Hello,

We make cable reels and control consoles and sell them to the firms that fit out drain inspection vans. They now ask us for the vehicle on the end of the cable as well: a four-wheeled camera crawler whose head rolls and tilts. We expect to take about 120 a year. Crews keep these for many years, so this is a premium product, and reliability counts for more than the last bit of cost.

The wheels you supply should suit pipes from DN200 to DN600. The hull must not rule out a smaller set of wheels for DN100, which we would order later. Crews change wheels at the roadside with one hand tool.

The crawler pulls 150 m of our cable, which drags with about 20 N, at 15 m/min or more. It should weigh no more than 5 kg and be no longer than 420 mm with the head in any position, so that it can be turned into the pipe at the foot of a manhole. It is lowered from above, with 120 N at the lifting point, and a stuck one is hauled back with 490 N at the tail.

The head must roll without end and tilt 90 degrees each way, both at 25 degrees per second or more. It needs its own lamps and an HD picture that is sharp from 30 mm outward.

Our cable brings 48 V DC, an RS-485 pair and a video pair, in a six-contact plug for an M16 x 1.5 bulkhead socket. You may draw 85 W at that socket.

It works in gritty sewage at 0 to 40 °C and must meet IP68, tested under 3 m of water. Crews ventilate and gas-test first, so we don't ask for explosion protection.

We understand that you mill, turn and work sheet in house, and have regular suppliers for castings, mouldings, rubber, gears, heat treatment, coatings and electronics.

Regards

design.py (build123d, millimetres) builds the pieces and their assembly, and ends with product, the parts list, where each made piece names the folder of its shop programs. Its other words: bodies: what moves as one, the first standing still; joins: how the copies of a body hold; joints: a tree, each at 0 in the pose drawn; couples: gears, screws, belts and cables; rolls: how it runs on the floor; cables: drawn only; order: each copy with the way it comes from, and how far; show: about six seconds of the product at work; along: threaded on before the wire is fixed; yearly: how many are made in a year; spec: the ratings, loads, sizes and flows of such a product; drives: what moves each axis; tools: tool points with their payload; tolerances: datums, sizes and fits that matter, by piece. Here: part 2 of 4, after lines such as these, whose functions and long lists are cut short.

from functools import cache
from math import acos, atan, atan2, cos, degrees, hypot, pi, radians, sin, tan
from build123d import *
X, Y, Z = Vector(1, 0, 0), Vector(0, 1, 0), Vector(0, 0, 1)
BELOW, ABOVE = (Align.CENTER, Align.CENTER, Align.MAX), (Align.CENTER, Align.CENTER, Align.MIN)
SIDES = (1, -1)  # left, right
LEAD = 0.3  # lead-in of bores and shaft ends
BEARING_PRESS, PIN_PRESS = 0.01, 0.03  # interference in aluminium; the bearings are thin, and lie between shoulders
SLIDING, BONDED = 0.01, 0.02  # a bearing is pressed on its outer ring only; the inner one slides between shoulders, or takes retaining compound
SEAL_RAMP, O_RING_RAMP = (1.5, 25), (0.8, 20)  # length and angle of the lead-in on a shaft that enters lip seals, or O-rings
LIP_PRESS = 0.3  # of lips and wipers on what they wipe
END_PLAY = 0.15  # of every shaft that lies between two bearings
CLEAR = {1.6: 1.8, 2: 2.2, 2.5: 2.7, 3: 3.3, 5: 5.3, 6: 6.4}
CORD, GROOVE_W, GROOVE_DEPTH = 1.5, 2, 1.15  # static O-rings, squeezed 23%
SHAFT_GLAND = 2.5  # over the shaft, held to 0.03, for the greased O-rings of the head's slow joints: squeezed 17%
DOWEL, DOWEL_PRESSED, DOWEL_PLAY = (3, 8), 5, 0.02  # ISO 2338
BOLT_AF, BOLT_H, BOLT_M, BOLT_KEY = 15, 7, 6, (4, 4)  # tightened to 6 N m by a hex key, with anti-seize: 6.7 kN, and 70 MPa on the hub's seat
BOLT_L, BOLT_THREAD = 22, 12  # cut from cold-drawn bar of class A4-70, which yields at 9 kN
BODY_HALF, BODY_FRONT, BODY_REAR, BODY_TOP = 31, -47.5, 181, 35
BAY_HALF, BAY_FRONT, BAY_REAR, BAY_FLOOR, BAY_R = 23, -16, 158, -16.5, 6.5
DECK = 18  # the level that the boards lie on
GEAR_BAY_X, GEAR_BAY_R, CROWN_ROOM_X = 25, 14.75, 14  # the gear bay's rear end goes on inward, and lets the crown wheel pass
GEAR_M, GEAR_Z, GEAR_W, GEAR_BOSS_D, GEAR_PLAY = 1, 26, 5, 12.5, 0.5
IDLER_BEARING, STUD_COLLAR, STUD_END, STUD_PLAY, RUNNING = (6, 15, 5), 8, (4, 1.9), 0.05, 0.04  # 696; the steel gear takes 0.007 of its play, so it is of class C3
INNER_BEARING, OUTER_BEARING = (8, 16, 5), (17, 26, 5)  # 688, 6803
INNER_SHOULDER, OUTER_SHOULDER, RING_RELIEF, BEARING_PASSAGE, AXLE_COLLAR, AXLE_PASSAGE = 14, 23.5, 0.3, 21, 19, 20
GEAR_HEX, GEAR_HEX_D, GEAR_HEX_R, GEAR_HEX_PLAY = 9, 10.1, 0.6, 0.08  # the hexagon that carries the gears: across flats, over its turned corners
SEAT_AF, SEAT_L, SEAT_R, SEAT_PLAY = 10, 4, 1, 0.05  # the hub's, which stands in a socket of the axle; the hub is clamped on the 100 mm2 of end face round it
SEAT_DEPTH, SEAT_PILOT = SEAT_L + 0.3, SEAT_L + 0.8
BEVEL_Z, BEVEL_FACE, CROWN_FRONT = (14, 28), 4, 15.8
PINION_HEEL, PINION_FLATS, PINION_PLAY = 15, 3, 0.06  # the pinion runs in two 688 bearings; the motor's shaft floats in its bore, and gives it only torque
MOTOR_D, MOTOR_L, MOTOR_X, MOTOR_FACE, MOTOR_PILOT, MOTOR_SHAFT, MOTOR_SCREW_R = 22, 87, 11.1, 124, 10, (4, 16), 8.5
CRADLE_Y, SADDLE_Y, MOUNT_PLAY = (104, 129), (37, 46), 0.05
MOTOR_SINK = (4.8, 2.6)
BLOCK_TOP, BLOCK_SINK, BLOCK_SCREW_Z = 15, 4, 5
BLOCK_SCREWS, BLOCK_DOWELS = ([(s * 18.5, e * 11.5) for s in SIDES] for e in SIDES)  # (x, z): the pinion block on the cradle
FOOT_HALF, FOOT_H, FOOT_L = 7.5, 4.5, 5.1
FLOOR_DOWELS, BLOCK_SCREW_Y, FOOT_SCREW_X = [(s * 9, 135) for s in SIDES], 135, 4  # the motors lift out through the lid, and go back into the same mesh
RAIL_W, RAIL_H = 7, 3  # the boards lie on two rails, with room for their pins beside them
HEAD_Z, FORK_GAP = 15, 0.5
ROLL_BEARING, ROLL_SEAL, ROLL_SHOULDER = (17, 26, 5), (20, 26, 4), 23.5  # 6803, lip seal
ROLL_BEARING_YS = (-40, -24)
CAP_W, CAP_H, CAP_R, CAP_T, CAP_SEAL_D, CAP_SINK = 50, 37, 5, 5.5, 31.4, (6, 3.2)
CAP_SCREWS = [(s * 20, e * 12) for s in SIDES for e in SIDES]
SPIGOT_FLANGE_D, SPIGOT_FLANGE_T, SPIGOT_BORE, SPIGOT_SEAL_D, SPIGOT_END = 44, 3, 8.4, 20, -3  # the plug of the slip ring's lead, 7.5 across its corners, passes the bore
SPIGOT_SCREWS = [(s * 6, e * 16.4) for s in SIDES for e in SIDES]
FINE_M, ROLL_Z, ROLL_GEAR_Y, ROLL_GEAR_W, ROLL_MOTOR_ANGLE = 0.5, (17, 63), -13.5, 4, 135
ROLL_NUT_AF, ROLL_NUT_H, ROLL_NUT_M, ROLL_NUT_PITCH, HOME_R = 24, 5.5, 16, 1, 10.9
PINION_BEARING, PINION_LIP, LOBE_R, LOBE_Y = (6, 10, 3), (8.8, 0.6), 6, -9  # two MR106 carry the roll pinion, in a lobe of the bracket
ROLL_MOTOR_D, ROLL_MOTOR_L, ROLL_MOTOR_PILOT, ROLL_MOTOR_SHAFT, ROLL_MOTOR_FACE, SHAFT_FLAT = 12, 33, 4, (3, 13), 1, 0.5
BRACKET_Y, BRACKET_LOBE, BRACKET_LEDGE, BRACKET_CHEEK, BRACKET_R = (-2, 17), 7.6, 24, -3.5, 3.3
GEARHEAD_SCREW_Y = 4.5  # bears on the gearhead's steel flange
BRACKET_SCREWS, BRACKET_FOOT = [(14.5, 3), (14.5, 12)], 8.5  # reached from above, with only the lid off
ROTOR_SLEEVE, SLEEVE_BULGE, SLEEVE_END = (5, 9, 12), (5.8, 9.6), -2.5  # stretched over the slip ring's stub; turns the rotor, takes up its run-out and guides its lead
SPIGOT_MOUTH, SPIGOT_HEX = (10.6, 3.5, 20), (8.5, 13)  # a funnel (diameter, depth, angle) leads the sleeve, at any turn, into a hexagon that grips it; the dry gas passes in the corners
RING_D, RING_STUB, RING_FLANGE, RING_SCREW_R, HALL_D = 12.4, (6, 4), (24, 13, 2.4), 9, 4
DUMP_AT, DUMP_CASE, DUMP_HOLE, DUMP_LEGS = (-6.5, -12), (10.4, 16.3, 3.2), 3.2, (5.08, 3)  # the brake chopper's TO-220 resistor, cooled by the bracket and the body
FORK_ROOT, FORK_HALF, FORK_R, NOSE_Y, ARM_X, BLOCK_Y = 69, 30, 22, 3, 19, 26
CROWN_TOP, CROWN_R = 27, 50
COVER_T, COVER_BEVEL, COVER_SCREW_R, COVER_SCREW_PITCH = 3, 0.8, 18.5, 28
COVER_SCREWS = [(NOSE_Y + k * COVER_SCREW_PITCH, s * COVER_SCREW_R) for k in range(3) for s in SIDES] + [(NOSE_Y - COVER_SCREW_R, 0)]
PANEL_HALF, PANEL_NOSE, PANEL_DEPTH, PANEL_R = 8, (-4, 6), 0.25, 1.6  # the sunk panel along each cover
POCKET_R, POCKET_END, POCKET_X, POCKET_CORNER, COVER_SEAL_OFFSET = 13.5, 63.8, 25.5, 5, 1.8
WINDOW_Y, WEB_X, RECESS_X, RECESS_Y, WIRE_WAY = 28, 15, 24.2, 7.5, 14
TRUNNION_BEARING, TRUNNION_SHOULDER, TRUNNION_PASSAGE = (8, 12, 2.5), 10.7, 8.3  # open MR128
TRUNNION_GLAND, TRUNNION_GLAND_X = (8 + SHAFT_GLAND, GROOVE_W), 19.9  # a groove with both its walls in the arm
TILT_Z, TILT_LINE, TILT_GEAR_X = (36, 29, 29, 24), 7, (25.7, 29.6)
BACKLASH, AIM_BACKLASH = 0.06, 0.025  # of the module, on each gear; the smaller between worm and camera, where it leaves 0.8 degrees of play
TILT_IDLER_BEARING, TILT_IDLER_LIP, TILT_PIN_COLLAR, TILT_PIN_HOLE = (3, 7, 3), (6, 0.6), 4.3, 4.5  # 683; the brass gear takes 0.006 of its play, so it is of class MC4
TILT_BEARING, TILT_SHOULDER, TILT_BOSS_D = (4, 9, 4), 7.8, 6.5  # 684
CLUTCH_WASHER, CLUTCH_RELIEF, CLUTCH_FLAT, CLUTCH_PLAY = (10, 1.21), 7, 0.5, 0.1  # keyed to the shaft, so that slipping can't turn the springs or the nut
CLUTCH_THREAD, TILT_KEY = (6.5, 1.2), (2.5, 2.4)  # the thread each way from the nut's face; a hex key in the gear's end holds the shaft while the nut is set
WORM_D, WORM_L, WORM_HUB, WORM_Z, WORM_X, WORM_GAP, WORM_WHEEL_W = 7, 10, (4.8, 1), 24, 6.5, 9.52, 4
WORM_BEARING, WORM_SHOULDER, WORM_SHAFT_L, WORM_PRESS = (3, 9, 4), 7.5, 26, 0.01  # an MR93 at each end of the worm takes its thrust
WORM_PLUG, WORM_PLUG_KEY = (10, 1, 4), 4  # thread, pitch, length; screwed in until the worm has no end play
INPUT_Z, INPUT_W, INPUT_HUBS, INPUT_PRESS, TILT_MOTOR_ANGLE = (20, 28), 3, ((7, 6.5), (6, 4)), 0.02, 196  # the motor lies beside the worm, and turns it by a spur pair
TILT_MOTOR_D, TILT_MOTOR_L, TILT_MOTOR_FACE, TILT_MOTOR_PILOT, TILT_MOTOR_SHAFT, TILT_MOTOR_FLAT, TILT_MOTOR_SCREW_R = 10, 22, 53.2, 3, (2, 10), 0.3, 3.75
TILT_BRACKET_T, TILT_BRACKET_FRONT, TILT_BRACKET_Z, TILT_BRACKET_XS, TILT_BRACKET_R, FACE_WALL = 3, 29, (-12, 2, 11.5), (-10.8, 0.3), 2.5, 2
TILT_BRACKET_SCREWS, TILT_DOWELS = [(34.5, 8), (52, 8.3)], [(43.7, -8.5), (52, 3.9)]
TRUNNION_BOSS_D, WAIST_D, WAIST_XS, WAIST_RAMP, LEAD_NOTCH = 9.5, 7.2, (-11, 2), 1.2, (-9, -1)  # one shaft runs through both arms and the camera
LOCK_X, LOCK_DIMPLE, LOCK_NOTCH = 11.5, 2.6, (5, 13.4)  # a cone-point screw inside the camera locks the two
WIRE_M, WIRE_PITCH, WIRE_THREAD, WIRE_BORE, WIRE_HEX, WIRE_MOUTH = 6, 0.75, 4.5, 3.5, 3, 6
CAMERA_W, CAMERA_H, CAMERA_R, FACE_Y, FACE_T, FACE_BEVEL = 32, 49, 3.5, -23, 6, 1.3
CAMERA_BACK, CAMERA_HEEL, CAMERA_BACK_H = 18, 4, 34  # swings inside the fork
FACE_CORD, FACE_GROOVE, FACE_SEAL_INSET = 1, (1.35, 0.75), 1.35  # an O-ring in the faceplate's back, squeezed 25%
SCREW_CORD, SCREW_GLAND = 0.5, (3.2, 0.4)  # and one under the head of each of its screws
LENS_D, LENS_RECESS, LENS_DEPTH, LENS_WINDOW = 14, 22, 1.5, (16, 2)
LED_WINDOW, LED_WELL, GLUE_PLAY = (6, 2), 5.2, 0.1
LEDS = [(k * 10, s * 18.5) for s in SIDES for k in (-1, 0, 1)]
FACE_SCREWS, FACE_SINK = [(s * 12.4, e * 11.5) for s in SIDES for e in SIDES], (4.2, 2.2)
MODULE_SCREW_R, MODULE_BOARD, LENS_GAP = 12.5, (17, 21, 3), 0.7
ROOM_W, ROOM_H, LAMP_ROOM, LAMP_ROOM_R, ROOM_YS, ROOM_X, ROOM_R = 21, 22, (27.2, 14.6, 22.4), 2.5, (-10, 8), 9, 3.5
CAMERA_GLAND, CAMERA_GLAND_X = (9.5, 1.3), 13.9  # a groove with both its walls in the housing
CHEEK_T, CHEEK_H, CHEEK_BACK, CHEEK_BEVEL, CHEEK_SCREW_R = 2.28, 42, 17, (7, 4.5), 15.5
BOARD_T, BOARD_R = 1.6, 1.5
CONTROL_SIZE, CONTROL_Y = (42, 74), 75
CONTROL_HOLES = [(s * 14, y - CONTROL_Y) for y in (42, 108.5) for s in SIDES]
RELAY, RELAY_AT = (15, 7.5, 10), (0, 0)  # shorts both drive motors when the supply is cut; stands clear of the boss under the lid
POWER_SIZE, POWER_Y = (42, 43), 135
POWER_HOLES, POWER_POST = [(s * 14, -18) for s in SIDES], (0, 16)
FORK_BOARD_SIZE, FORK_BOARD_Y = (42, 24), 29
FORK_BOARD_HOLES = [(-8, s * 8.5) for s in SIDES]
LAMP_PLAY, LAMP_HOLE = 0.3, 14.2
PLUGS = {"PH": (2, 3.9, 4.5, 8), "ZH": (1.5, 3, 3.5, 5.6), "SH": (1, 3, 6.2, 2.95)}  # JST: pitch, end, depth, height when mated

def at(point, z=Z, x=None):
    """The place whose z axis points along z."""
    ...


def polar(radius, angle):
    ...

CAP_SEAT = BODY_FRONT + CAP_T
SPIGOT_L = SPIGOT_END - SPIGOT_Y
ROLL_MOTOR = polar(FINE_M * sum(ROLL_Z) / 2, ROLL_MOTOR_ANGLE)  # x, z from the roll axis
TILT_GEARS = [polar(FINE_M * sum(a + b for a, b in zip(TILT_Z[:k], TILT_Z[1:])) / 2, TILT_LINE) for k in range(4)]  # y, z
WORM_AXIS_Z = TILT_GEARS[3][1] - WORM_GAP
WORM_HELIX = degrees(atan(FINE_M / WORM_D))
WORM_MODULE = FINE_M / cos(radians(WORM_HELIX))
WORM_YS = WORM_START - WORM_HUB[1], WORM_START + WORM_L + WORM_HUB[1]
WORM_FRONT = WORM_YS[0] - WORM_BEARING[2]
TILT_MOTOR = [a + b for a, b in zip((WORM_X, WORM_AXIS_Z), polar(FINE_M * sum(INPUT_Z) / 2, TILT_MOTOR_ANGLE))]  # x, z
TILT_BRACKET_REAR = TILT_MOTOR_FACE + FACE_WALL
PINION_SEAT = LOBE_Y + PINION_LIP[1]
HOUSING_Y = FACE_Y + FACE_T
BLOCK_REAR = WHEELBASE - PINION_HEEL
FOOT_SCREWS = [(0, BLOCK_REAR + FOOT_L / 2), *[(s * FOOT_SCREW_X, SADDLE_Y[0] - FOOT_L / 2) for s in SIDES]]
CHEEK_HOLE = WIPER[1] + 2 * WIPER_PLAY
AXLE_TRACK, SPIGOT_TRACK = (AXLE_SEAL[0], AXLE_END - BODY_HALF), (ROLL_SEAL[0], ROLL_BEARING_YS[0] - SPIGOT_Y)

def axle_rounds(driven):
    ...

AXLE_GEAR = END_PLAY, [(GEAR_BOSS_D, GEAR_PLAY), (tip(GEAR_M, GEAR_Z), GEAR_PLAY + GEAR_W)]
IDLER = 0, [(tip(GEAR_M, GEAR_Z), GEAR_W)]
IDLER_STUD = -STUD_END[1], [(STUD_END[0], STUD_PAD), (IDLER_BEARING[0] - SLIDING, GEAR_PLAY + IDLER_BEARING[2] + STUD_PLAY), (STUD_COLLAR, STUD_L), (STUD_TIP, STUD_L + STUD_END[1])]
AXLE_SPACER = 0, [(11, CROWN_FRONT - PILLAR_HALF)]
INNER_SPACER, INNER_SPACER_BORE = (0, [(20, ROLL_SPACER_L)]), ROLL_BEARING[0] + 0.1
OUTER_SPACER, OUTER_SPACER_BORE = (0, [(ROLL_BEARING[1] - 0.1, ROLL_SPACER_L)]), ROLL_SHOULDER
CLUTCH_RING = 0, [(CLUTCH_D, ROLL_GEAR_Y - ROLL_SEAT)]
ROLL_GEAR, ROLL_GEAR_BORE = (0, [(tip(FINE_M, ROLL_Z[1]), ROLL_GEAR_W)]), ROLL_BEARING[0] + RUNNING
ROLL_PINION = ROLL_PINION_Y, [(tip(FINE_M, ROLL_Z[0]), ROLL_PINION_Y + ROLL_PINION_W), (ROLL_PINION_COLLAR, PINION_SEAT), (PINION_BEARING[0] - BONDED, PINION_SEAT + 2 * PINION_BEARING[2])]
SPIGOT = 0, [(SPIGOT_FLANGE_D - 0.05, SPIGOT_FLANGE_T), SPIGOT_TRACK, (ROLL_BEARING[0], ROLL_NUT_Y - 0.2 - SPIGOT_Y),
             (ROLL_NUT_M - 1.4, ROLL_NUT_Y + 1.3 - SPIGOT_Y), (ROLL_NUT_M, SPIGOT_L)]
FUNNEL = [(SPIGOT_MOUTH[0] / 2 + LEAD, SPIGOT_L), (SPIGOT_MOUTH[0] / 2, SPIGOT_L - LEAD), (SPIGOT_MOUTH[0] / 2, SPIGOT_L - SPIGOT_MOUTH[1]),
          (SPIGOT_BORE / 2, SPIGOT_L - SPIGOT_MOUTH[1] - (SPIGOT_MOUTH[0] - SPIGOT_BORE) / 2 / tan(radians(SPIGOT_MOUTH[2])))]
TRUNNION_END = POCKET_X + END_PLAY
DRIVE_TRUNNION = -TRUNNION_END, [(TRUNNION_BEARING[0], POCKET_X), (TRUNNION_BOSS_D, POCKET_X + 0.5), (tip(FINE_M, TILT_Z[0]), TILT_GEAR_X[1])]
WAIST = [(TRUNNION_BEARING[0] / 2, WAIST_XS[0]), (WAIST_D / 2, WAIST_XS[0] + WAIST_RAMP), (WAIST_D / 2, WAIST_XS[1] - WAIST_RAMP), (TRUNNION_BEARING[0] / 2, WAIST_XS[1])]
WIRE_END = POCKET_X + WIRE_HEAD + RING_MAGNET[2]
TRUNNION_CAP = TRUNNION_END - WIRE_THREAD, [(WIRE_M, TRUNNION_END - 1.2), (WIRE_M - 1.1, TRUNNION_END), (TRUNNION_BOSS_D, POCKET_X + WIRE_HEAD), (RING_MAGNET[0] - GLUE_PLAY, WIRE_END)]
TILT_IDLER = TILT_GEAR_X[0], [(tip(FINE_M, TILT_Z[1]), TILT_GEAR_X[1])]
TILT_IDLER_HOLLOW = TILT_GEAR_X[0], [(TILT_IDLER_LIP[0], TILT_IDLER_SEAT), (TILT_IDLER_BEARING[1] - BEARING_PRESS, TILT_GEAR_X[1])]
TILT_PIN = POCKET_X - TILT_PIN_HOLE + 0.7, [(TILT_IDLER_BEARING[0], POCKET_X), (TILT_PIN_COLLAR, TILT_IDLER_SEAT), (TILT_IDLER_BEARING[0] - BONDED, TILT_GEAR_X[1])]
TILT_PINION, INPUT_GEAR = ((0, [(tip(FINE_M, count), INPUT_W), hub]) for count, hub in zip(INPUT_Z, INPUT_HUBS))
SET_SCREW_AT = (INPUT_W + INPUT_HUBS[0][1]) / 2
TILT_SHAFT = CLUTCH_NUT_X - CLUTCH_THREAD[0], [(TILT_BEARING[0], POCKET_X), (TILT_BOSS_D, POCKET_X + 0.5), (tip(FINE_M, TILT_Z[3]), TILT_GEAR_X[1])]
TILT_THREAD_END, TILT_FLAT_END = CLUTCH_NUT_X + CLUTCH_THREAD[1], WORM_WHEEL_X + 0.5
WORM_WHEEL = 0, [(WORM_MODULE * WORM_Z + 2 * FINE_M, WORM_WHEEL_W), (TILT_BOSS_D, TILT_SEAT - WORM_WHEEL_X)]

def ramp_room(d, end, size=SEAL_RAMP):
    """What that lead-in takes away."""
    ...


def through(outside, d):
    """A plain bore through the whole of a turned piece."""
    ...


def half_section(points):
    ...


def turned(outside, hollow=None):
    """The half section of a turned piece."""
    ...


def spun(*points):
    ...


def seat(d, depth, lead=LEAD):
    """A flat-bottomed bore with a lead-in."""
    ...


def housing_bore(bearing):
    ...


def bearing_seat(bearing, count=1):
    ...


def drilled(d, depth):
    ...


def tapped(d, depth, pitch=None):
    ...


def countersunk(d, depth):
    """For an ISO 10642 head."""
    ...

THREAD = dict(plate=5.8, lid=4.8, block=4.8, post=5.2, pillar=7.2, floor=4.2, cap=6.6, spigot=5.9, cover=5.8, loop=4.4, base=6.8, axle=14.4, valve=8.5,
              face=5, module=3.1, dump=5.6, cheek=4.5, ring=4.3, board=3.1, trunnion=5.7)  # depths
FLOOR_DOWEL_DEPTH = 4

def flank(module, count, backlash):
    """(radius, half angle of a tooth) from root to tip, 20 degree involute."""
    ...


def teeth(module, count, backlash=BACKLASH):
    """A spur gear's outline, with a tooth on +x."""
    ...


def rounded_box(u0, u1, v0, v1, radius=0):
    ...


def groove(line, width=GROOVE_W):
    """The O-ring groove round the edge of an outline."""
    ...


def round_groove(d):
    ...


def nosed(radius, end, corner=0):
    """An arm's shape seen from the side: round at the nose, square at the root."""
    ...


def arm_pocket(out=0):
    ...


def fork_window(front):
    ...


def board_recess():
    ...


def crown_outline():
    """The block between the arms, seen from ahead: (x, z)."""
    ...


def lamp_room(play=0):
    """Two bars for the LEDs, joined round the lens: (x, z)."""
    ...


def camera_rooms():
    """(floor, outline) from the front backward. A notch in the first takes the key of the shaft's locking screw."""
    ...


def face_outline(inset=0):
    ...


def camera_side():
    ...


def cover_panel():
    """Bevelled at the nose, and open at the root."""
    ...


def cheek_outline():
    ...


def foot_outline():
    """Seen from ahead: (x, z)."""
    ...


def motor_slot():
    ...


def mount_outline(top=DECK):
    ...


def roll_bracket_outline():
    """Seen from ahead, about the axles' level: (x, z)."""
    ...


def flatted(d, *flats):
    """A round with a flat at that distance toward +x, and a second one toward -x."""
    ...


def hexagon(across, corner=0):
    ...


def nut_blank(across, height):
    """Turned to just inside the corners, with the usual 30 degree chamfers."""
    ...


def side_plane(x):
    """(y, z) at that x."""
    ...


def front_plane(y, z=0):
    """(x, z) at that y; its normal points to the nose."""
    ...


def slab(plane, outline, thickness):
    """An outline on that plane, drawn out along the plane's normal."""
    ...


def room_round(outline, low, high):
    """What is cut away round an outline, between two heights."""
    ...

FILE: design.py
def make_nut(across, height, d):
    with BuildPart() as nut:
        revolve(half_section([(d / 2, 0), *nut_blank(across, height), (d / 2, height)]), Axis.Z)
        extrude(hexagon(across), height, mode=Mode.INTERSECT)
    return nut.part


BOLT_OUTLINE = [(BOLT_M / 2 - 0.6, -BOLT_L), (BOLT_M / 2, 0.6 - BOLT_L), (BOLT_M / 2, 0), *nut_blank(BOLT_AF, BOLT_H)]


def key_socket(across, depth, pilot):
    """The room of a broached hexagon socket, with its lead-in and the drilled hole that takes the chips."""
    with BuildPart() as socket:
        add([seat(across, depth), drilled(across, pilot), slab(Plane.XY, hexagon(across + SEAT_PLAY), -depth)])
    return socket.part


def make_wheel_bolt():
    key, deep = BOLT_KEY
    with BuildPart() as bolt:
        revolve(half_section([(0, -BOLT_L), *BOLT_OUTLINE, (0, BOLT_H)]), Axis.Z)
        add(room_round(hexagon(BOLT_AF), 0, BOLT_H), mode=Mode.SUBTRACT)
        with Locations((0, 0, BOLT_H)):
            add(key_socket(key, deep, deep + 0.5), mode=Mode.SUBTRACT)
    return bolt.part


def make_axle(driven):
    start, rounds = axle_rounds(driven)
    ends = [end for _, end in rounds]
    with BuildPart() as axle:
        revolve(turned((start, rounds)), Axis.Z)
        add(room_round(hexagon(GEAR_HEX - GEAR_HEX_PLAY), *ends[:2]), mode=Mode.SUBTRACT)
        add(ramp_room(*AXLE_TRACK), mode=Mode.SUBTRACT)
        with Locations((0, 0, ends[-1])):
            add([key_socket(SEAT_AF, SEAT_DEPTH, SEAT_PILOT), tapped(BOLT_M, THREAD["axle"])], mode=Mode.SUBTRACT)
    return axle.part


def make_front_axle():
    return make_axle(False)


def make_rear_axle():
    return make_axle(True)


def make_gear(outside, hollow, module, count, backlash=BACKLASH):
    """A turned blank with teeth round its largest diameter."""
    start, rounds = outside
    k = max(range(len(rounds)), key=lambda n: rounds[n][0])
    oversize = [(d + 2 * LEAD * (n == k), end) for n, (d, end) in enumerate(rounds)]
    with BuildPart() as gear:
        revolve(turned((start, oversize), hollow), Axis.Z)
        add(room_round(teeth(module, count, backlash), rounds[k - 1][1] if k else start, rounds[k][1]), mode=Mode.SUBTRACT)
    return gear.part


def make_axle_gear():
    with BuildPart() as gear:
        add(make_gear(AXLE_GEAR, through(AXLE_GEAR, GEAR_HEX - 0.1), GEAR_M, GEAR_Z))
        extrude(hexagon(GEAR_HEX, GEAR_HEX_R), GEAR_PLAY + GEAR_W, mode=Mode.SUBTRACT)
    return gear.part


def make_idler():
    return make_gear(IDLER, through(IDLER, housing_bore(IDLER_BEARING)), GEAR_M, GEAR_Z)


def make_sleeve(outside, bore):
    with BuildPart() as sleeve:
        revolve(turned(outside, through(outside, bore)), Axis.Z)
    return sleeve.part


def make_idler_stud():
    """Pressed into the body up to its shoulder; the side plate steadies its other end."""
    with BuildPart() as stud:
        revolve(turned(IDLER_STUD), Axis.Z)
    return stud.part


def make_axle_spacer():
    return make_sleeve(AXLE_SPACER, INNER_BEARING[0] + 0.1)


def posts(ys):
    """The boards' screws that fall between these two y."""
    spots = [(x, CONTROL_Y + y) for x, y in CONTROL_HOLES] + [(x, POWER_Y + y) for x, y in POWER_HOLES]
    return [(x, y, DECK) for x, y in spots if ys[0] < y < ys[1]]


def rails(ys):
    """Seen from above."""
    spots = posts(ys)
    with BuildSketch() as pair:
        for x in {x for x, _, _ in spots}:
            add(rounded_box(x - RAIL_W / 2, x + RAIL_W / 2, ys[0] - 1, max(y for _, y, _ in spots) + 4.5))
    return pair.sketch


def make_motor_mount(ys, slot_end):
    with BuildPart() as mount:
        add(slab(front_plane(ys[1]), mount_outline(), ys[1] - ys[0]))
        add(slab(front_plane(slot_end), motor_slot(), slot_end - ys[0]), mode=Mode.SUBTRACT)
        add(slab(Plane.XY.offset(DECK), rounded_box(-BAY_HALF, BAY_HALF, *ys) - rails(ys), -RAIL_H), mode=Mode.SUBTRACT)
        with Locations(*posts(ys)):
            add(tapped(2.5, THREAD["post"]), mode=Mode.SUBTRACT)
    return mount.part


def make_motor_saddle():
    with BuildPart() as saddle:
        add(make_motor_mount(SADDLE_Y, SADDLE_Y[1]))
        add(slab(front_plane(SADDLE_Y[0]), foot_outline(), FOOT_L))
        with Locations(*[(x, y, BAY_FLOOR + FOOT_H) for x, y in FOOT_SCREWS[1:]]):
            Hole(CLEAR[2.5] / 2, FOOT_H)
    return saddle.part


def make_motor_cradle():
    with BuildPart() as cradle:
        add(make_motor_mount(CRADLE_Y, MOTOR_FACE))
        with Locations(*[at((s * MOTOR_X, CRADLE_Y[1], 0), Y, X) for s in SIDES]):
            Hole((MOTOR_PILOT + DOWEL_PLAY) / 2, CRADLE_Y[1] - MOTOR_FACE)
            with Locations(*[(0, e * MOTOR_SCREW_R) for e in SIDES]):
                CounterBoreHole(CLEAR[2.5] / 2, MOTOR_SINK[0] / 2, MOTOR_SINK[1], CRADLE_Y[1] - MOTOR_FACE)
        with Locations(*[at((x, CRADLE_Y[1], z), Y) for x, z in BLOCK_SCREWS]):
            add(tapped(2.5, THREAD["block"]), mode=Mode.SUBTRACT)
        with Locations(*[at((x, CRADLE_Y[1], z), Y) for x, z in BLOCK_DOWELS]):
            add(drilled(DOWEL[0] + DOWEL_PLAY, FLOOR_DOWEL_DEPTH), mode=Mode.SUBTRACT)
    return cradle.part


def make_pinion_block():
    """Takes the bevel mesh's forces to the body's floor."""
    front = CRADLE_Y[1]
    with BuildPart() as block:
        add(slab(front_plane(BLOCK_REAR), mount_outline(BLOCK_TOP), BLOCK_REAR - front))
        add(slab(front_plane(BLOCK_REAR), foot_outline(), -FOOT_L))
        behind = lambda spots: Locations(*[at((x, BLOCK_REAR, z), Y) for x, z in spots])
        with behind([(s * MOTOR_X, 0) for s in SIDES]):
            add(bearing_seat(INNER_BEARING, 2), mode=Mode.SUBTRACT)
            Hole(INNER_SHOULDER / 2)
        with behind(BLOCK_SCREWS):
            CounterBoreHole(CLEAR[2.5] / 2, MOTOR_SINK[0] / 2, BLOCK_SINK)
        with Locations(*[at((x, front, z), -Y) for x, z in BLOCK_DOWELS], *[at((x, y, BAY_FLOOR), -Z) for x, y in FLOOR_DOWELS]):
            add(drilled(DOWEL[0] - PIN_PRESS, DOWEL_PRESSED + 0.6), mode=Mode.SUBTRACT)
        with Locations((0, BLOCK_SCREW_Y, BLOCK_TOP)):
            CounterBoreHole(CLEAR[2.5] / 2, MOTOR_SINK[0] / 2, BLOCK_TOP - BLOCK_SCREW_Z)
        with Locations((*FOOT_SCREWS[0], BAY_FLOOR + FOOT_H)):
            Hole(CLEAR[2.5] / 2, FOOT_H)
    return block.part


# Roll joint

def cap_outline(play=0):
    return rounded_box(-CAP_W / 2 - play, CAP_W / 2 + play, -CAP_H / 2 - play, CAP_H / 2 + play, CAP_R + play)


CAP_PILOT = ROLL_BEARING[1] - 0.06, ROLL_BEARING_YS[0] - CAP_SEAT - END_PLAY
CAP_PASSAGE = ROLL_SEAL[0] + 0.4


def make_roll_cap():
    with BuildPart() as cap:
        extrude(cap_outline(), CAP_T)
        Cylinder(CAP_PILOT[0] / 2, CAP_PILOT[1], align=(Align.CENTER, Align.CENTER, Align.MAX))
        chamfer(cap.edges().sort_by(Axis.Z)[0], LEAD)
        with Locations((0, 0, CAP_T)):
            add(seat(*ROLL_SEAL[1:]), mode=Mode.SUBTRACT)
            CounterBoreHole(CAP_PASSAGE / 2, (ROLL_SEAL[0] + SHAFT_GLAND) / 2, ROLL_SEAL[2] + GROOVE_W)
            with Locations(*CAP_SCREWS):
                CounterBoreHole(CLEAR[3] / 2, CAP_SINK[0] / 2, CAP_SINK[1])
        with Locations((0, 0, -CAP_PILOT[1])):
            Cylinder(ROLL_SHOULDER / 2, RING_RELIEF, align=ABOVE, mode=Mode.SUBTRACT)
    return cap.part


def make_roll_spigot():
    with BuildPart() as spigot:
        revolve(turned(SPIGOT, through(SPIGOT, SPIGOT_BORE)), Axis.Z)
        add([ramp_room(*SPIGOT_TRACK), spun((0, SPIGOT_L), *FUNNEL, (0, FUNNEL[-1][1]))], mode=Mode.SUBTRACT)
        add(slab(Plane.XY.offset(SPIGOT_L), hexagon(SPIGOT_HEX[0]), -SPIGOT_HEX[1]), mode=Mode.SUBTRACT)
        with Locations(*[(x, y, SPIGOT_FLANGE_T) for x, y in SPIGOT_SCREWS]):
            add(countersunk(3, SPIGOT_FLANGE_T), mode=Mode.SUBTRACT)
    return spigot.part


def make_inner_spacer():
    return make_sleeve(INNER_SPACER, INNER_SPACER_BORE)


def make_outer_spacer():
    return make_sleeve(OUTER_SPACER, OUTER_SPACER_BORE)


def make_clutch_ring():
    return make_sleeve(CLUTCH_RING, INNER_SPACER_BORE)


def make_roll_gear():
    """Gripped between the clutch ring and the wave washer: it slips when the head is knocked."""
    return make_gear(ROLL_GEAR, through(ROLL_GEAR, ROLL_GEAR_BORE), FINE_M, ROLL_Z[1])


ROLL_PINION_BORE = ROLL_MOTOR_SHAFT[0] + PINION_PLAY, (ROLL_MOTOR_SHAFT[0] + PINION_PLAY) / 2 - SHAFT_FLAT


def make_roll_pinion():
    """The motor's flatted shaft floats in its bore."""
    start, rounds = ROLL_PINION
    with BuildPart() as pinion:
        add(make_gear(ROLL_PINION, through(ROLL_PINION, 2), FINE_M, ROLL_Z[0]))
        add(slab(Plane.XY.offset(start), flatted(*ROLL_PINION_BORE), rounds[-1][1] - start), mode=Mode.SUBTRACT)
        with Locations((0, 0, rounds[-1][1])):
            add(spun((0, 0), (ROLL_PINION_BORE[0] / 2 + LEAD, 0), (0, -ROLL_PINION_BORE[0] / 2 - LEAD)), mode=Mode.SUBTRACT)
    return pinion.part


HOME_MAGNET = 3, 2
NUT_SCREW_WAY = Vector(*polar(1, 210))  # the set screw that locks the nut, across from the magnet
NUT_SCREW_AT = NUT_SCREW_WAY * ROLL_NUT_AF / 2 + 3 * Z


def make_roll_nut():
    with BuildPart() as nut:
        add(make_nut(ROLL_NUT_AF, ROLL_NUT_H, ROLL_NUT_M))
        with Locations((HOME_R, 0, ROLL_NUT_H)):
            Hole((HOME_MAGNET[0] + GLUE_PLAY) / 2, HOME_MAGNET[1])
        with Locations(at(NUT_SCREW_AT, NUT_SCREW_WAY)):
            Hole(3 / 2, ROLL_NUT_AF / 2)
    return nut.part


GEARHEAD_SCREW_AT = BRACKET_CHEEK, GEARHEAD_SCREW_Y, HEAD_Z + ROLL_MOTOR[1]


def make_roll_bracket():
    front, rear = BRACKET_Y
    motor = ROLL_MOTOR[0], HEAD_Z + ROLL_MOTOR[1]
    with BuildPart() as bracket:
        add(slab(front_plane(rear), roll_bracket_outline(), rear - front))
        with Locations(at((motor[0], front, motor[1]), -Y)):
            Cylinder(LOBE_R, front - LOBE_Y, align=ABOVE)
        behind = lambda *spots: Locations(*[at((x, rear, z), Y) for x, z in spots])
        with behind(motor):
            add(seat(ROLL_MOTOR_D + MOUNT_PLAY, rear - ROLL_MOTOR_FACE), mode=Mode.SUBTRACT)
            Hole(PINION_LIP[0] / 2)
        with Locations(at((motor[0], ROLL_MOTOR_FACE, motor[1]), Y)):
            add(seat(housing_bore(PINION_BEARING), ROLL_MOTOR_FACE - PINION_SEAT), mode=Mode.SUBTRACT)
        with Locations(at(GEARHEAD_SCREW_AT, X)):
            Hole(3 / 2, BRACKET_CHEEK - motor[0])  # M3
        with behind((0, HEAD_Z)):
            add(seat(RING_D + 0.1, rear - front), mode=Mode.SUBTRACT)
        with behind(*[(s * RING_SCREW_R, HEAD_Z) for s in SIDES]):
            add(tapped(2, THREAD["ring"]), mode=Mode.SUBTRACT)
        with behind(DUMP_AT):
            add(tapped(3, THREAD["dump"]), mode=Mode.SUBTRACT)
        with behind((0, HEAD_Z - HOME_R)):
            Hole((HALL_D + GLUE_PLAY) / 2)
        with Locations(*[(x, y, BAY_FLOOR + BRACKET_FOOT) for x, y in BRACKET_SCREWS]):
            Cylinder(MOTOR_SINK[0] / 2, BODY_TOP - BAY_FLOOR, align=ABOVE, mode=Mode.SUBTRACT)
            Hole(CLEAR[2.5] / 2)
    return bracket.part


# Fork and tilt drive

FORK_BOARD_SCREWS = [(FORK_BOARD_Y + u, -v) for u, v in FORK_BOARD_HOLES]

def make_fork():
    with BuildPart() as fork:
        add(slab(side_plane(-FORK_HALF), nosed(FORK_R, FORK_ROOT), 2 * FORK_HALF))
        add(slab(front_plane(FORK_ROOT), crown_outline(), FORK_ROOT - BLOCK_Y))
        add(slab(front_plane(BLOCK_Y), rounded_box(-ARM_X, ARM_X, -CROWN_TOP, CROWN_TOP), BLOCK_Y + FORK_R), mode=Mode.SUBTRACT)
        on = lambda x, *spots: Locations(*[at((x, y, z), X if x > 0 else -X) for y, z in spots])
        for s in SIDES:
            add(slab(side_plane(s * FORK_HALF), arm_pocket(), s * (POCKET_X - FORK_HALF)), mode=Mode.SUBTRACT)
            add(slab(side_plane(s * FORK_HALF), groove(arm_pocket(COVER_SEAL_OFFSET)), -s * GROOVE_DEPTH), mode=Mode.SUBTRACT)
            with on(s * FORK_HALF, *COVER_SCREWS):
                add(tapped(2.5, THREAD["cover"]), mode=Mode.SUBTRACT)
            with on(s * POCKET_X, (0, 0)):
                add(bearing_seat(TRUNNION_BEARING), mode=Mode.SUBTRACT)
                CounterBoreHole(TRUNNION_PASSAGE / 2, TRUNNION_SHOULDER / 2, TRUNNION_BEARING[2] + RING_RELIEF, POCKET_X - ARM_X)
            with on(s * TRUNNION_GLAND_X, (0, 0)):
                Cylinder(TRUNNION_GLAND[0] / 2, TRUNNION_GLAND[1], align=ABOVE, mode=Mode.SUBTRACT)
        # Right side: the motor's room and the board's recess
        add(slab(side_plane(-FORK_HALF), fork_window(WINDOW_Y), FORK_HALF + WEB_X), mode=Mode.SUBTRACT)
        add(slab(side_plane(-POCKET_X), board_recess(), POCKET_X - RECESS_X), mode=Mode.SUBTRACT)
        with on(-RECESS_X, *FORK_BOARD_SCREWS):
            add(tapped(2, THREAD["board"]), mode=Mode.SUBTRACT)
        # Left side: the gear train
        with on(POCKET_X, *TILT_GEARS[1:3]):
            add(drilled(TILT_IDLER_BEARING[0] - PIN_PRESS, TILT_PIN_HOLE), mode=Mode.SUBTRACT)
        with on(POCKET_X, TILT_GEARS[3]):
            add(bearing_seat(TILT_BEARING, 2), mode=Mode.SUBTRACT)
            Hole(TILT_SHOULDER / 2, POCKET_X - WEB_X)
        with on(POCKET_X, *TILT_BRACKET_SCREWS):
            Hole(2.5 / 2, POCKET_X - WEB_X)  # M2.5
        with on(POCKET_X, *TILT_DOWELS):
            Hole((DOWEL[0] + DOWEL_PLAY) / 2, POCKET_X - WEB_X)
        # Root: the spigot's recess
        floor = FORK_ROOT - SPIGOT_FLANGE_T
        with Locations(at((0, FORK_ROOT, 0), Y)):
            add(seat(SPIGOT_FLANGE_D, SPIGOT_FLANGE_T), mode=Mode.SUBTRACT)
            Hole(WIRE_WAY / 2, FORK_ROOT - POCKET_END + 1)
        with Locations(at((0, floor, 0), Y)):
            add(round_groove(SPIGOT_SEAL_D), mode=Mode.SUBTRACT)
        with Locations(*[at((x, floor, z), Y) for x, z in SPIGOT_SCREWS]):
            add(tapped(3, THREAD["spigot"]), mode=Mode.SUBTRACT)
    return fork.part


def make_arm_cover():
    with BuildPart() as cover:
        extrude(nosed(FORK_R, FORK_ROOT), COVER_T)
        chamfer(cover.faces().sort_by(Axis.Z)[-1].edges(), COVER_BEVEL)
        add(slab(Plane.XY.offset(COVER_T), cover_panel(), -PANEL_DEPTH), mode=Mode.SUBTRACT)
        with Locations(*COVER_SCREWS):
            Hole(CLEAR[2.5] / 2)
    return cover.part


def make_drive_trunnion():
    """The camera's lead comes in along its bore, and out by a notch in its waist, which spares the O-rings."""
    radius = TRUNNION_BEARING[0] / 2
    with BuildPart() as trunnion:
        add(make_gear(DRIVE_TRUNNION, None, FINE_M, TILT_Z[0], AIM_BACKLASH))
        revolve(half_section([*WAIST, (radius + 1, WAIST_XS[1]), (radius + 1, WAIST_XS[0])]), Axis.Z, mode=Mode.SUBTRACT)
        add(ramp_room(2 * radius, -TRUNNION_END, O_RING_RAMP), mode=Mode.SUBTRACT)
        with Locations(at((0, 0, -TRUNNION_END), -Z)):
            add([tapped(WIRE_M, THREAD["trunnion"], WIRE_PITCH), drilled(WIRE_BORE, TRUNNION_END)], mode=Mode.SUBTRACT)
        add(slab(side_plane(0), rounded_box(-radius, radius, *LEAD_NOTCH), -radius), mode=Mode.SUBTRACT)
        with Locations(at((-radius, 0, LOCK_X), -X)):
            add(spun((0, 0), (LOCK_DIMPLE / 2, 0), (0, -LOCK_DIMPLE / 2)), mode=Mode.SUBTRACT)
    return trunnion.part


def make_trunnion_cap():
    """Holds the shaft against the right bearing, and carries the ring magnet."""
    start, mouth = TRUNNION_CAP[0], WIRE_MOUTH / 2
    with BuildPart() as cap:
        revolve(turned(TRUNNION_CAP, through(TRUNNION_CAP, WIRE_HEX)), Axis.Z)
        add(slab(Plane.XY.offset(start), hexagon(WIRE_HEX + SEAT_PLAY), WIRE_END - start), mode=Mode.SUBTRACT)  # for a 3 mm hex key, and for the lead
        revolve(half_section([(0, WIRE_END), (mouth, WIRE_END), (0, WIRE_END - mouth)]), Axis.Z, mode=Mode.SUBTRACT)
    return cap.part


def make_tilt_idler():
    return make_gear(TILT_IDLER, TILT_IDLER_HOLLOW, FINE_M, TILT_Z[1], AIM_BACKLASH)


def make_tilt_pin():
    with BuildPart() as pin:
        revolve(turned(TILT_PIN), Axis.Z)
    return pin.part


def make_tilt_pinion():
    hub = INPUT_HUBS[0][0]
    with BuildPart() as pinion:
        add(make_gear(TILT_PINION, through(TILT_PINION, TILT_MOTOR_SHAFT[0] + 0.02), FINE_M, INPUT_Z[0]))
        with Locations(at((hub / 2, 0, SET_SCREW_AT), X)):
            Hole(1, hub / 2)  # M2 set screw
    return pinion.part


def make_input_gear():
    return make_gear(INPUT_GEAR, through(INPUT_GEAR, WORM_BEARING[0] - INPUT_PRESS), FINE_M, INPUT_Z[1])


WORM_PLUG_OUTSIDE = 0, [(WORM_PLUG[0], WORM_PLUG[2])]


def make_worm_plug():
    """Bears on the outer ring only."""
    with BuildPart() as plug:
        revolve(turned(WORM_PLUG_OUTSIDE, through(WORM_PLUG_OUTSIDE, WORM_PLUG_KEY)), Axis.Z)
        extrude(hexagon(WORM_PLUG_KEY + SEAT_PLAY), WORM_PLUG[2], mode=Mode.SUBTRACT)
        with Locations((0, 0, WORM_PLUG[2])):
            Hole(WORM_SHOULDER / 2, RING_RELIEF)
    return plug.part


def make_tilt_shaft():
    d, (key, deep) = TILT_BEARING[0], TILT_KEY
    with BuildPart() as shaft:
        add(make_gear(TILT_SHAFT, None, FINE_M, TILT_Z[3], AIM_BACKLASH))
        add(room_round(flatted(d + 1, d / 2 - CLUTCH_FLAT), TILT_SHAFT[0], TILT_FLAT_END), mode=Mode.SUBTRACT)
        with Locations((0, 0, TILT_GEAR_X[1])):
            add(key_socket(key, deep, deep + 0.5), mode=Mode.SUBTRACT)
    return shaft.part


def clutch_washer_outline():
    radius = TILT_BEARING[0] / 2 + CLUTCH_PLAY
    with BuildSketch() as washer:
        Circle(CLUTCH_WASHER[0] / 2)
        add(flatted(2 * radius, radius - CLUTCH_FLAT), mode=Mode.SUBTRACT)
    return washer.sketch


def make_clutch_washer():
    with BuildPart() as washer:
        extrude(clutch_washer_outline(), CLUTCH_WASHER[1])
    return washer.part


WORM_TWIST = degrees(WORM_WHEEL_W * tan(radians(WORM_HELIX)) / (WORM_MODULE * WORM_Z / 2))


def make_worm_wheel():
    """Gripped between its bearing and the clutch washer, at radii of 2.5 and 4.3: it slips when the camera is knocked."""
    with BuildPart() as wheel:
        for z, turn in ((0, 0), (WORM_WHEEL_W, WORM_TWIST)):
            with BuildSketch(Plane.XY.offset(z)):
                add(teeth(WORM_MODULE, WORM_Z, AIM_BACKLASH), rotation=turn)
        loft(ruled=True)
        revolve(turned((WORM_WHEEL_W / 2, WORM_WHEEL[1][1:])), Axis.Z)
        with Locations((0, 0, WORM_WHEEL[1][1][1])):
            add(seat(TILT_BEARING[0] + 0.03, WORM_WHEEL[1][1][1]), mode=Mode.SUBTRACT)
        Cylinder(CLUTCH_RELIEF / 2, RING_RELIEF, align=ABOVE, mode=Mode.SUBTRACT)
    return wheel.part


def tilt_bracket_outlines():
    """(x that it reaches, outline from the side) of the plate, the worm's two bearing blocks and the motor's wall."""
    low, middle, high = TILT_BRACKET_Z
    plate = rounded_box(TILT_BRACKET_FRONT, TILT_BRACKET_REAR, low, high)
    with BuildSketch() as rounded:
        add(plate)
        fillet(rounded.vertices().group_by(Axis.X)[0], TILT_BRACKET_R)
    with BuildSketch() as blocks:
        add(rounded.sketch)
        add(rounded_box(TILT_BRACKET_FRONT, TILT_BRACKET_REAR, low, middle), mode=Mode.INTERSECT)
        add(rounded_box(*WORM_YS, low, middle), mode=Mode.SUBTRACT)
    return [(WEB_X - TILT_BRACKET_T, rounded.sketch), (TILT_BRACKET_XS[1], blocks.sketch), (TILT_BRACKET_XS[0], rounded_box(TILT_MOTOR_FACE, TILT_BRACKET_REAR, low, middle))]


WORM_PLUG_DEPTH = WORM_FRONT - TILT_BRACKET_FRONT + 0.6


def make_tilt_bracket():
    with BuildPart() as bracket:
        for x, outline in tilt_bracket_outlines():
            add(slab(side_plane(WEB_X), outline, x - WEB_X))
        for d, spots in ((CLEAR[2.5], TILT_BRACKET_SCREWS), (DOWEL[0] - PIN_PRESS, TILT_DOWELS), (TILT_SHOULDER, TILT_GEARS[3:])):
            with Locations(*[at((WEB_X, y, z), X) for y, z in spots]):
                Hole(d / 2, TILT_BRACKET_T)
        with Locations(at((WORM_X, TILT_BRACKET_FRONT, WORM_AXIS_Z), -Y)):
            CounterBoreHole(WORM_BEARING[1] / 2, WORM_PLUG[0] / 2, WORM_PLUG_DEPTH, WORM_YS[1] + WORM_BEARING[2] - TILT_BRACKET_FRONT)
            Hole(WORM_SHOULDER / 2)
        with Locations(at((TILT_MOTOR[0], TILT_BRACKET_REAR, TILT_MOTOR[1]), Y, X)):
            Hole(TILT_MOTOR_PILOT / 2 + MOUNT_PLAY, FACE_WALL)
            with Locations(*[(s * TILT_MOTOR_SCREW_R, 0) for s in SIDES]):
                CounterSinkHole(CLEAR[1.6] / 2, 1.55, FACE_WALL, 90)
    return bracket.part


# Camera

def make_camera_housing():
    with BuildPart() as housing:
        add(slab(front_plane(CAMERA_BACK), face_outline(), CAMERA_BACK - HOUSING_Y))
        add(slab(side_plane(-CAMERA_W), camera_side(), 2 * CAMERA_W), mode=Mode.INTERSECT)
        for floor, outline in camera_rooms():
            add(slab(front_plane(floor), outline, floor - HOUSING_Y), mode=Mode.SUBTRACT)
        with Locations(*[at((x, HOUSING_Y, z), -Y) for x, z in FACE_SCREWS]):
            add(tapped(2, THREAD["face"]), mode=Mode.SUBTRACT)
        with Locations(at((LOCK_X, ROOM_YS[0], 0), -Y)):
            Hole(3 / 2, -ROOM_YS[0])  # M3
        for s in SIDES:
            with Locations(at((s * CAMERA_W / 2, 0, 0), s * X, Y)):
                add(seat(TRUNNION_BEARING[0] + DOWEL_PLAY, CAMERA_W / 2, 0.2), mode=Mode.SUBTRACT)
                with Locations((0, 0, CAMERA_GLAND_X - CAMERA_W / 2)):
                    Cylinder(CAMERA_GLAND[0] / 2, CAMERA_GLAND[1], align=ABOVE, mode=Mode.SUBTRACT)
                with Locations(*[(0, e * CHEEK_SCREW_R) for e in SIDES]):
                    add(tapped(2.5, THREAD["cheek"]), mode=Mode.SUBTRACT)
    return housing.part


def make_faceplate():
    with BuildPart() as face:
        extrude(face_outline(), FACE_T)
        chamfer(face.faces().sort_by(Axis.Z)[-1].edges(), FACE_BEVEL)
        with Locations((0, 0, FACE_T)):
            add(spun((0, 0), (LENS_RECESS / 2, 0), (LENS_RECESS / 2 - LENS_DEPTH / 2, -LENS_DEPTH / 2), (0, -LENS_DEPTH / 2)), mode=Mode.SUBTRACT)
            Hole(LENS_D / 2)
            with Locations(*LEDS):
                CounterBoreHole(LED_WELL / 2, (LED_WINDOW[0] + GLUE_PLAY) / 2, LED_WINDOW[1])
            with Locations(*FACE_SCREWS):
                CounterBoreHole(CLEAR[2] / 2, FACE_SINK[0] / 2, FACE_SINK[1])
                Hole(SCREW_GLAND[0] / 2, FACE_SINK[1] + SCREW_GLAND[1])
        extrude(groove(face_outline(FACE_SEAL_INSET), FACE_GROOVE[0]), FACE_GROOVE[1], mode=Mode.SUBTRACT)
        with Locations(at((0, 0, 0), -Z, X)):
            add(seat(LENS_WINDOW[0] + GLUE_PLAY, FACE_T - LENS_DEPTH), mode=Mode.SUBTRACT)
            with Locations(*[(0, s * MODULE_SCREW_R) for s in SIDES]):
                add(tapped(2, THREAD["module"]), mode=Mode.SUBTRACT)
    return face.part


def make_cheek():
    with BuildPart() as cheek:
        extrude(cheek_outline(), CHEEK_T)
        Hole(CHEEK_HOLE / 2)
        with Locations(*[(0, s * CHEEK_SCREW_R, CHEEK_T) for s in SIDES]):
            add(countersunk(2.5, CHEEK_T), mode=Mode.SUBTRACT)
    return cheek.part


# Boards

def board_outline(size):
    return rounded_box(-size[0] / 2, size[0] / 2, -size[1] / 2, size[1] / 2, BOARD_R)


def make_board(outline, *holes):
    with BuildPart() as board:
        extrude(outline, BOARD_T)
        for d, spots in holes:
            with Locations(*spots):
                Hole(d / 2)
    return board.part


def make_control_board():
    return make_board(board_outline(CONTROL_SIZE), (CLEAR[2.5], CONTROL_HOLES))


def make_power_board():
    return make_board(board_outline(POWER_SIZE), (CLEAR[2.5], POWER_HOLES), (3.2, [POWER_POST]))


def make_fork_board():
    return make_board(board_outline(FORK_BOARD_SIZE), (CLEAR[2], FORK_BOARD_HOLES))


def make_lamp_board():
    return make_board(lamp_room(LAMP_PLAY), (LAMP_HOLE, [(0, 0)]), (CLEAR[2], [(0, s * MODULE_SCREW_R) for s in SIDES]))


# Bought parts

HEX_KEY = {1.6: 1.5, 2: 1.5, 2.5: 2, 3: 2.5}


def shank(d, length, top=0):
    return [(0, -length), (0.38 * d, -length), (d / 2, 0.12 * d - length), (d / 2, top)]


def make_socket_screw(d, length, head, top, key):
    with BuildPart() as screw:
        revolve(half_section(shank(d, length, head[0][1]) + head + [(0, top)]), Axis.Z)
        add(slab(Plane.XY.offset(top), hexagon(key), -0.5 * d), mode=Mode.SUBTRACT)
    return screw.part


def make_cap_screw(d, length):
    """ISO 4762"""
    r = {1.6: 1.5, 2: 1.9, 2.5: 2.25, 3: 2.75}[d]
    return make_socket_screw(d, length, [(r, 0), (r, 0.9 * d), (r - 0.08 * d, d)], d, HEX_KEY[d])


def make_flat_screw(d, length, r=None):
    """ISO 10642"""
    r = r or 1.12 * d
    return make_socket_screw(d, length, [(d / 2 + 0.01, d / 2 - r), (r, 0)], 0, {1.6: 0.9, 2: 1.3, 2.5: 1.5, 3: 2}[d])


def make_pan_screw(length):
    """ISO 7045 M2.5"""
    with BuildPart() as screw:
        revolve(half_section(shank(2.5, length) + [(2.5, 0), (2.5, 0.95), (2.15, 1.6), (1.45, 2.1), (0, 2.1)]), Axis.Z)
        with BuildSketch(Plane.XY.offset(2.1)):
            Rectangle(2.9, 0.6)
            Rectangle(0.6, 2.9)
        extrude(amount=-1.2, mode=Mode.SUBTRACT)
    return screw.part


def make_set_screw(d, length):
    """ISO 4026"""
    return make_socket_screw(d, length, [(d / 2 - 0.01, -0.1), (d / 2 - 0.1, 0)], 0, {2: 0.9, 3: 1.5}[d])


def make_cone_screw(length):
    """ISO 4027 M3"""
    with BuildPart() as screw:
        revolve(half_section([(0, -length), (0.3, -length), (1.5, 1.2 - length), (1.5, -0.1), (1.4, 0), (0, 0)]), Axis.Z)
        add(slab(Plane.XY, hexagon(1.5), -2), mode=Mode.SUBTRACT)
    return screw.part


def make_button_screw(length):
    """ISO 7380 M5"""
    return make_socket_screw(5, length, [(4.75, 0), (4.75, 0.4), (4.3, 1.1), (3.2, 2.1), (1.9, 2.75)], 2.75, 3)


def make_wave_washer(bore, outside, thick, waves, height):
    """At its free height, about z = 0."""
    with BuildPart() as wave:
        for k in range(9):
            with BuildSketch(Plane.XZ.rotated((0, 0, 45 * k / waves))):
                with Locations(((bore + outside) / 4, (height - thick) / 2 * cos(radians(45 * k)))):
                    Rectangle((outside - bore) / 2, thick)
        loft()
    with BuildPart() as washer:
        with PolarLocations(0, waves):
            add(wave.part)
    return washer.part


def make_disc_spring(bore, outside, thick, height):
    """At its free height, about z = 0, with its rim toward +z."""
    return spun((bore / 2, -height / 2), (outside / 2, height / 2 - thick), (outside / 2, height / 2), (bore / 2, thick - height / 2))


def make_lock_nut():
    """ISO 10511 M4"""
    with BuildPart() as nut:
        add(make_nut(7, 3.2, 4))
        revolve(half_section([(2, 3.2), (3.3, 3.2), (2.8, 5), (2, 5)]), Axis.Z)
    return nut.part


def make_ring(bore, outside, height):
    return spun((bore / 2, 0), (outside / 2, 0), (outside / 2, height), (bore / 2, height))


def make_pin(d, length):
    with BuildPart() as pin:
        Cylinder(d / 2, length, align=ABOVE)
        chamfer(pin.edges().filter_by(GeomType.CIRCLE), d / 10)
    return pin.part


def make_inner_ring(bore, outside, width):
    rim = 0, [(bore + 0.325 * (outside - bore), width)]
    return make_sleeve(rim, bore)


def make_outer_ring(bore, outside, width):
    """With its two shields."""
    wall, edge = 0.325 * (outside - bore) / 2, min(LEAD, width / 16)
    shield, rim, r = bore / 2 + wall + 0.04, outside / 2 - wall, outside / 2
    half = [(shield, 0.3), (rim, 0.3), (rim, 0), (r - edge, 0), (r, edge)]
    return spun(*half, *[(x, width - z) for x, z in half[::-1]])


def make_lip_seal(bore, outside, width):
    """The lip faces +z, toward the water; the rubber jacket is 0.2 over its bore."""
    a, b = bore / 2, outside / 2 + 0.1
    return spun((a + 0.8, 0), (b - 0.3, 0), (b, 0.3), (b, width), (b - 0.8, width), (b - 0.8, 1), (a + 1.5, 1), (a + 1.1, width - 0.6), (a + 0.4, width - 0.6), (a - LIP_PRESS, width - 1.2))


def make_wiper(bore, outside, fitted):
    """A V-ring on its shaft, with its back on z = 0."""
    a, b, lip = bore / 2, outside / 2, fitted + LIP_PRESS
    return spun((a, 0), (b - 0.4, 0), (b, 1.6), (a + 0.8, 1.8), (b, lip - 0.3), (b - 0.2, lip), (a, lip - 1))


def make_o_ring(bore, cord):
    with BuildPart() as ring:
        Torus((bore + cord) / 2, cord / 2)
    return ring.part


def make_laid_o_ring(line, cord=CORD):
    """An O-ring as it lies in a groove round that outline."""
    path = line.face().outer_wire()
    with BuildPart() as ring:
        with BuildSketch(Plane(path @ 0, z_dir=path % 0)):
            Circle(cord / 2)
        sweep(path=path)
    return ring.part


def make_gearmotor(d, length, pilot, shaft, seams, screw=0, screw_r=0):
    """The case below z = 0: gearhead, motor and encoder."""
    with BuildPart() as case:
        Cylinder(d / 2, length, align=BELOW)
        Cylinder(pilot / 2, 1.2, align=ABOVE)
        with Locations(*[(0, 0, -z) for z in seams]):
            add(make_ring(d - 0.6, d + 1, 0.4), mode=Mode.SUBTRACT)
        Hole(shaft / 2 + 0.03, 5)
        if screw:
            with Locations(*[(s * screw_r, 0) for s in SIDES]):
                Cylinder(screw / 2, 2 * screw, align=BELOW, mode=Mode.SUBTRACT)
    return case.part


def make_output_shaft(d, length, *flats):
    with BuildPart() as shaft:
        revolve(turned((-4.9, [(d, length)])), Axis.Z)
        add(room_round(flatted(d + 1, *flats), 2, length), mode=Mode.SUBTRACT)
    return shaft.part


def make_bevel_gear(count, other, front, hub_d, back):
    """A straight bevel gear; the cones' apex is the origin, the hub lies toward +z and a tooth on +x."""
    cone, reach = atan2(count, other), GEAR_M * hypot(count, other) / 2
    along, out = Vector(sin(cone), 0, cos(cone)), Vector(cos(cone), 0, -sin(cone))
    virtual = count / cos(cone)
    side = [polar(r, a) for r, a in flank(GEAR_M, virtual, 0.12)]
    side = [(x - GEAR_M * virtual / 2, y) for x, y in [(side[0][0] - 0.3, side[0][1]), *side[1:]]]
    toe = 1 - BEVEL_FACE / reach
    with BuildPart() as tooth:
        for share in (toe + 0.01, 0.99):
            with BuildSketch(Plane(along * reach * share, x_dir=out, z_dir=along)):
                with BuildLine():
                    up, down = ([(x * share, s * y * share) for x, y in side] for s in (-1, 1))
                    Polyline(down[1], down[0], up[0], up[1])
                    ThreePointArc(*up[1:])
                    Line(up[3], down[3])
                    ThreePointArc(*down[:0:-1])
                make_face()
        loft(ruled=True)
    root, heel = along * reach - out * 1.25 * GEAR_M, along * reach - out * 2.2 * GEAR_M
    nose = [(0, front), (hub_d / 2, front), (hub_d / 2, root.Z * toe)] if front else [(0, root.Z * toe)]
    shoulder = round(heel.Z, 1)
    with BuildPart() as gear:
        revolve(half_section([*nose, (root.X * toe, root.Z * toe), (root.X, root.Z), (heel.X, shoulder), (hub_d / 2, shoulder), (hub_d / 2, back - LEAD), (hub_d / 2 - LEAD, back), (0, back)]), Axis.Z)
        with PolarLocations(0, count):
            add(tooth.part)
    return gear.part


def make_crown_wheel():
    back = GEAR_BAY_X - MOTOR_X
    with BuildPart() as crown:
        add(make_bevel_gear(*BEVEL_Z[::-1], CROWN_FRONT - MOTOR_X, INNER_SHOULDER, back))
        extrude(hexagon(GEAR_HEX), back, mode=Mode.SUBTRACT)
        revolve(half_section([(0, back), (GEAR_HEX_D / 2 + LEAD, back), (0, back - GEAR_HEX_D / 2 - LEAD)]), Axis.Z, mode=Mode.SUBTRACT)
    return crown.part


def make_bevel_pinion():
    back, bore = PINION_HEEL + 2 * INNER_BEARING[2], MOTOR_SHAFT[0] + PINION_PLAY
    with BuildPart() as pinion:
        add(make_bevel_gear(*BEVEL_Z, 0, INNER_BEARING[0] - BONDED, back))
        extrude(flatted(bore, *[(PINION_FLATS + PINION_PLAY) / 2] * 2), back, mode=Mode.SUBTRACT)
        revolve(half_section([(0, back), (bore / 2 + LEAD, back), (0, back - bore / 2 - LEAD)]), Axis.Z, mode=Mode.SUBTRACT)
    return pinion.part


def make_worm():
    """Single start, right hand; at z = 0 the groove lies on +x."""
    lead, root, top = pi * WORM_MODULE, WORM_D / 2 - 1.25 * FINE_M, WORM_D / 2 + FINE_M
    wide = lambda r: lead / 4 + 0.01 + (r - WORM_D / 2) * tan(radians(20))
    with BuildPart() as turn:
        path = Edge.make_helix(lead, lead, WORM_D / 2)
        sweep(half_section([(root, -wide(root)), (top + 0.1, -wide(top + 0.1)), (top + 0.1, wide(top + 0.1)), (root, wide(root))]), path, is_frenet=True)
    with BuildPart() as worm:
        bore, (hub, collar) = WORM_BEARING[0] - WORM_PRESS, WORM_HUB
        add(spun((bore / 2, -collar), (hub / 2, -collar), (hub / 2, 0), (top, 0), (top, WORM_L), (hub / 2, WORM_L), (hub / 2, WORM_L + collar), (bore / 2, WORM_L + collar)).rotate(Axis.Z, 100))
        for k in range(-1, round(WORM_L / lead) + 1):
            with Locations((0, 0, k * lead)):
                add(turn.part, mode=Mode.SUBTRACT)
    return worm.part


def make_slip_ring():
    """The capsule below z = 0, its flange above."""
    wide, high, thick = RING_FLANGE
    length = BRACKET_Y[1] - BRACKET_Y[0]
    with BuildPart() as capsule:
        with BuildSketch():
            SlotOverall(wide, high)
            with Locations(*[(s * RING_SCREW_R, 0) for s in SIDES]):
                Circle(CLEAR[2] / 2, mode=Mode.SUBTRACT)
        extrude(amount=thick)
        Cylinder(RING_D / 2, length, align=BELOW)
        with Locations((0, 0, -length)):
            Hole(RING_STUB[0] / 2 + 0.03, 10)
    return capsule.part


def make_rotor_sleeve():
    """Below z = 0, where it bulges over the stub."""
    *sizes, length = ROTOR_SLEEVE
    stub = BRACKET_Y[0] - RING_STUB[1] - SLEEVE_END
    inner, outer = ([(wide / 2, 0), (wide / 2, stub), (d / 2, stub - 1), (d / 2, -length)] for d, wide in zip(sizes, SLEEVE_BULGE))
    return spun(*outer, *inner[::-1])


def make_dump_resistor():
    """Lies on z = 0, about its screw, with its legs toward +y."""
    (wide, long, thick), (pitch, leg) = DUMP_CASE, DUMP_LEGS
    with BuildPart() as resistor:
        extrude(rounded_box(-wide / 2, wide / 2, -DUMP_HOLE, long - DUMP_HOLE), thick)
        Hole(DUMP_HOLE / 2)
        with Locations(*[at((s * pitch / 2, long - DUMP_HOLE, thick / 2), Y, X) for s in SIDES]):
            Box(0.8, 0.6, leg, align=ABOVE)
    return resistor.part


MODULE_BACK = 9.6  # from its flange to the back of its board


def make_camera_module():
    """The lens looks along +z; the flange's face is z = 0. A voice coil moves the lens 0.5 toward the window, which focuses it from the far pipe to a wall at 20."""
    with BuildPart() as module:
        with BuildSketch():
            SlotOverall(2 * MODULE_SCREW_R + 5, 11, rotation=90)
            with Locations(*[(0, s * MODULE_SCREW_R) for s in SIDES]):
                Circle(CLEAR[2] / 2, mode=Mode.SUBTRACT)
        extrude(amount=-2)
        Cylinder(LENS_D / 2 - 0.1, BOARD_T + FACE_T - LENS_DEPTH - LENS_WINDOW[1] - LENS_GAP, align=ABOVE)
        Box(15, 15, 8.4, align=BELOW)
        with BuildSketch(Plane.XY.offset(-MODULE_BACK)):
            RectangleRounded(*MODULE_BOARD)
        extrude(amount=MODULE_BACK - 8.4)
    return module.part


def make_plug(series, ways):
    """A JST header with its keyed plug pushed home."""
    pitch, end, depth, height = PLUGS[series]
    width = pitch * (ways - 1) + end
    with BuildPart() as plug:
        Box(width, depth, height, align=ABOVE)
        with Locations((0, depth / 2, 0.7 * height)):
            Box(width - end + pitch / 2, 1, height, align=ABOVE, mode=Mode.SUBTRACT)
    return plug.part


def make_relay():
    with BuildPart() as relay:
        Box(*RELAY, align=ABOVE)
        chamfer(relay.edges().group_by(Axis.Z)[-1], LEAD)
    return relay.part


SOCKET_L = 10
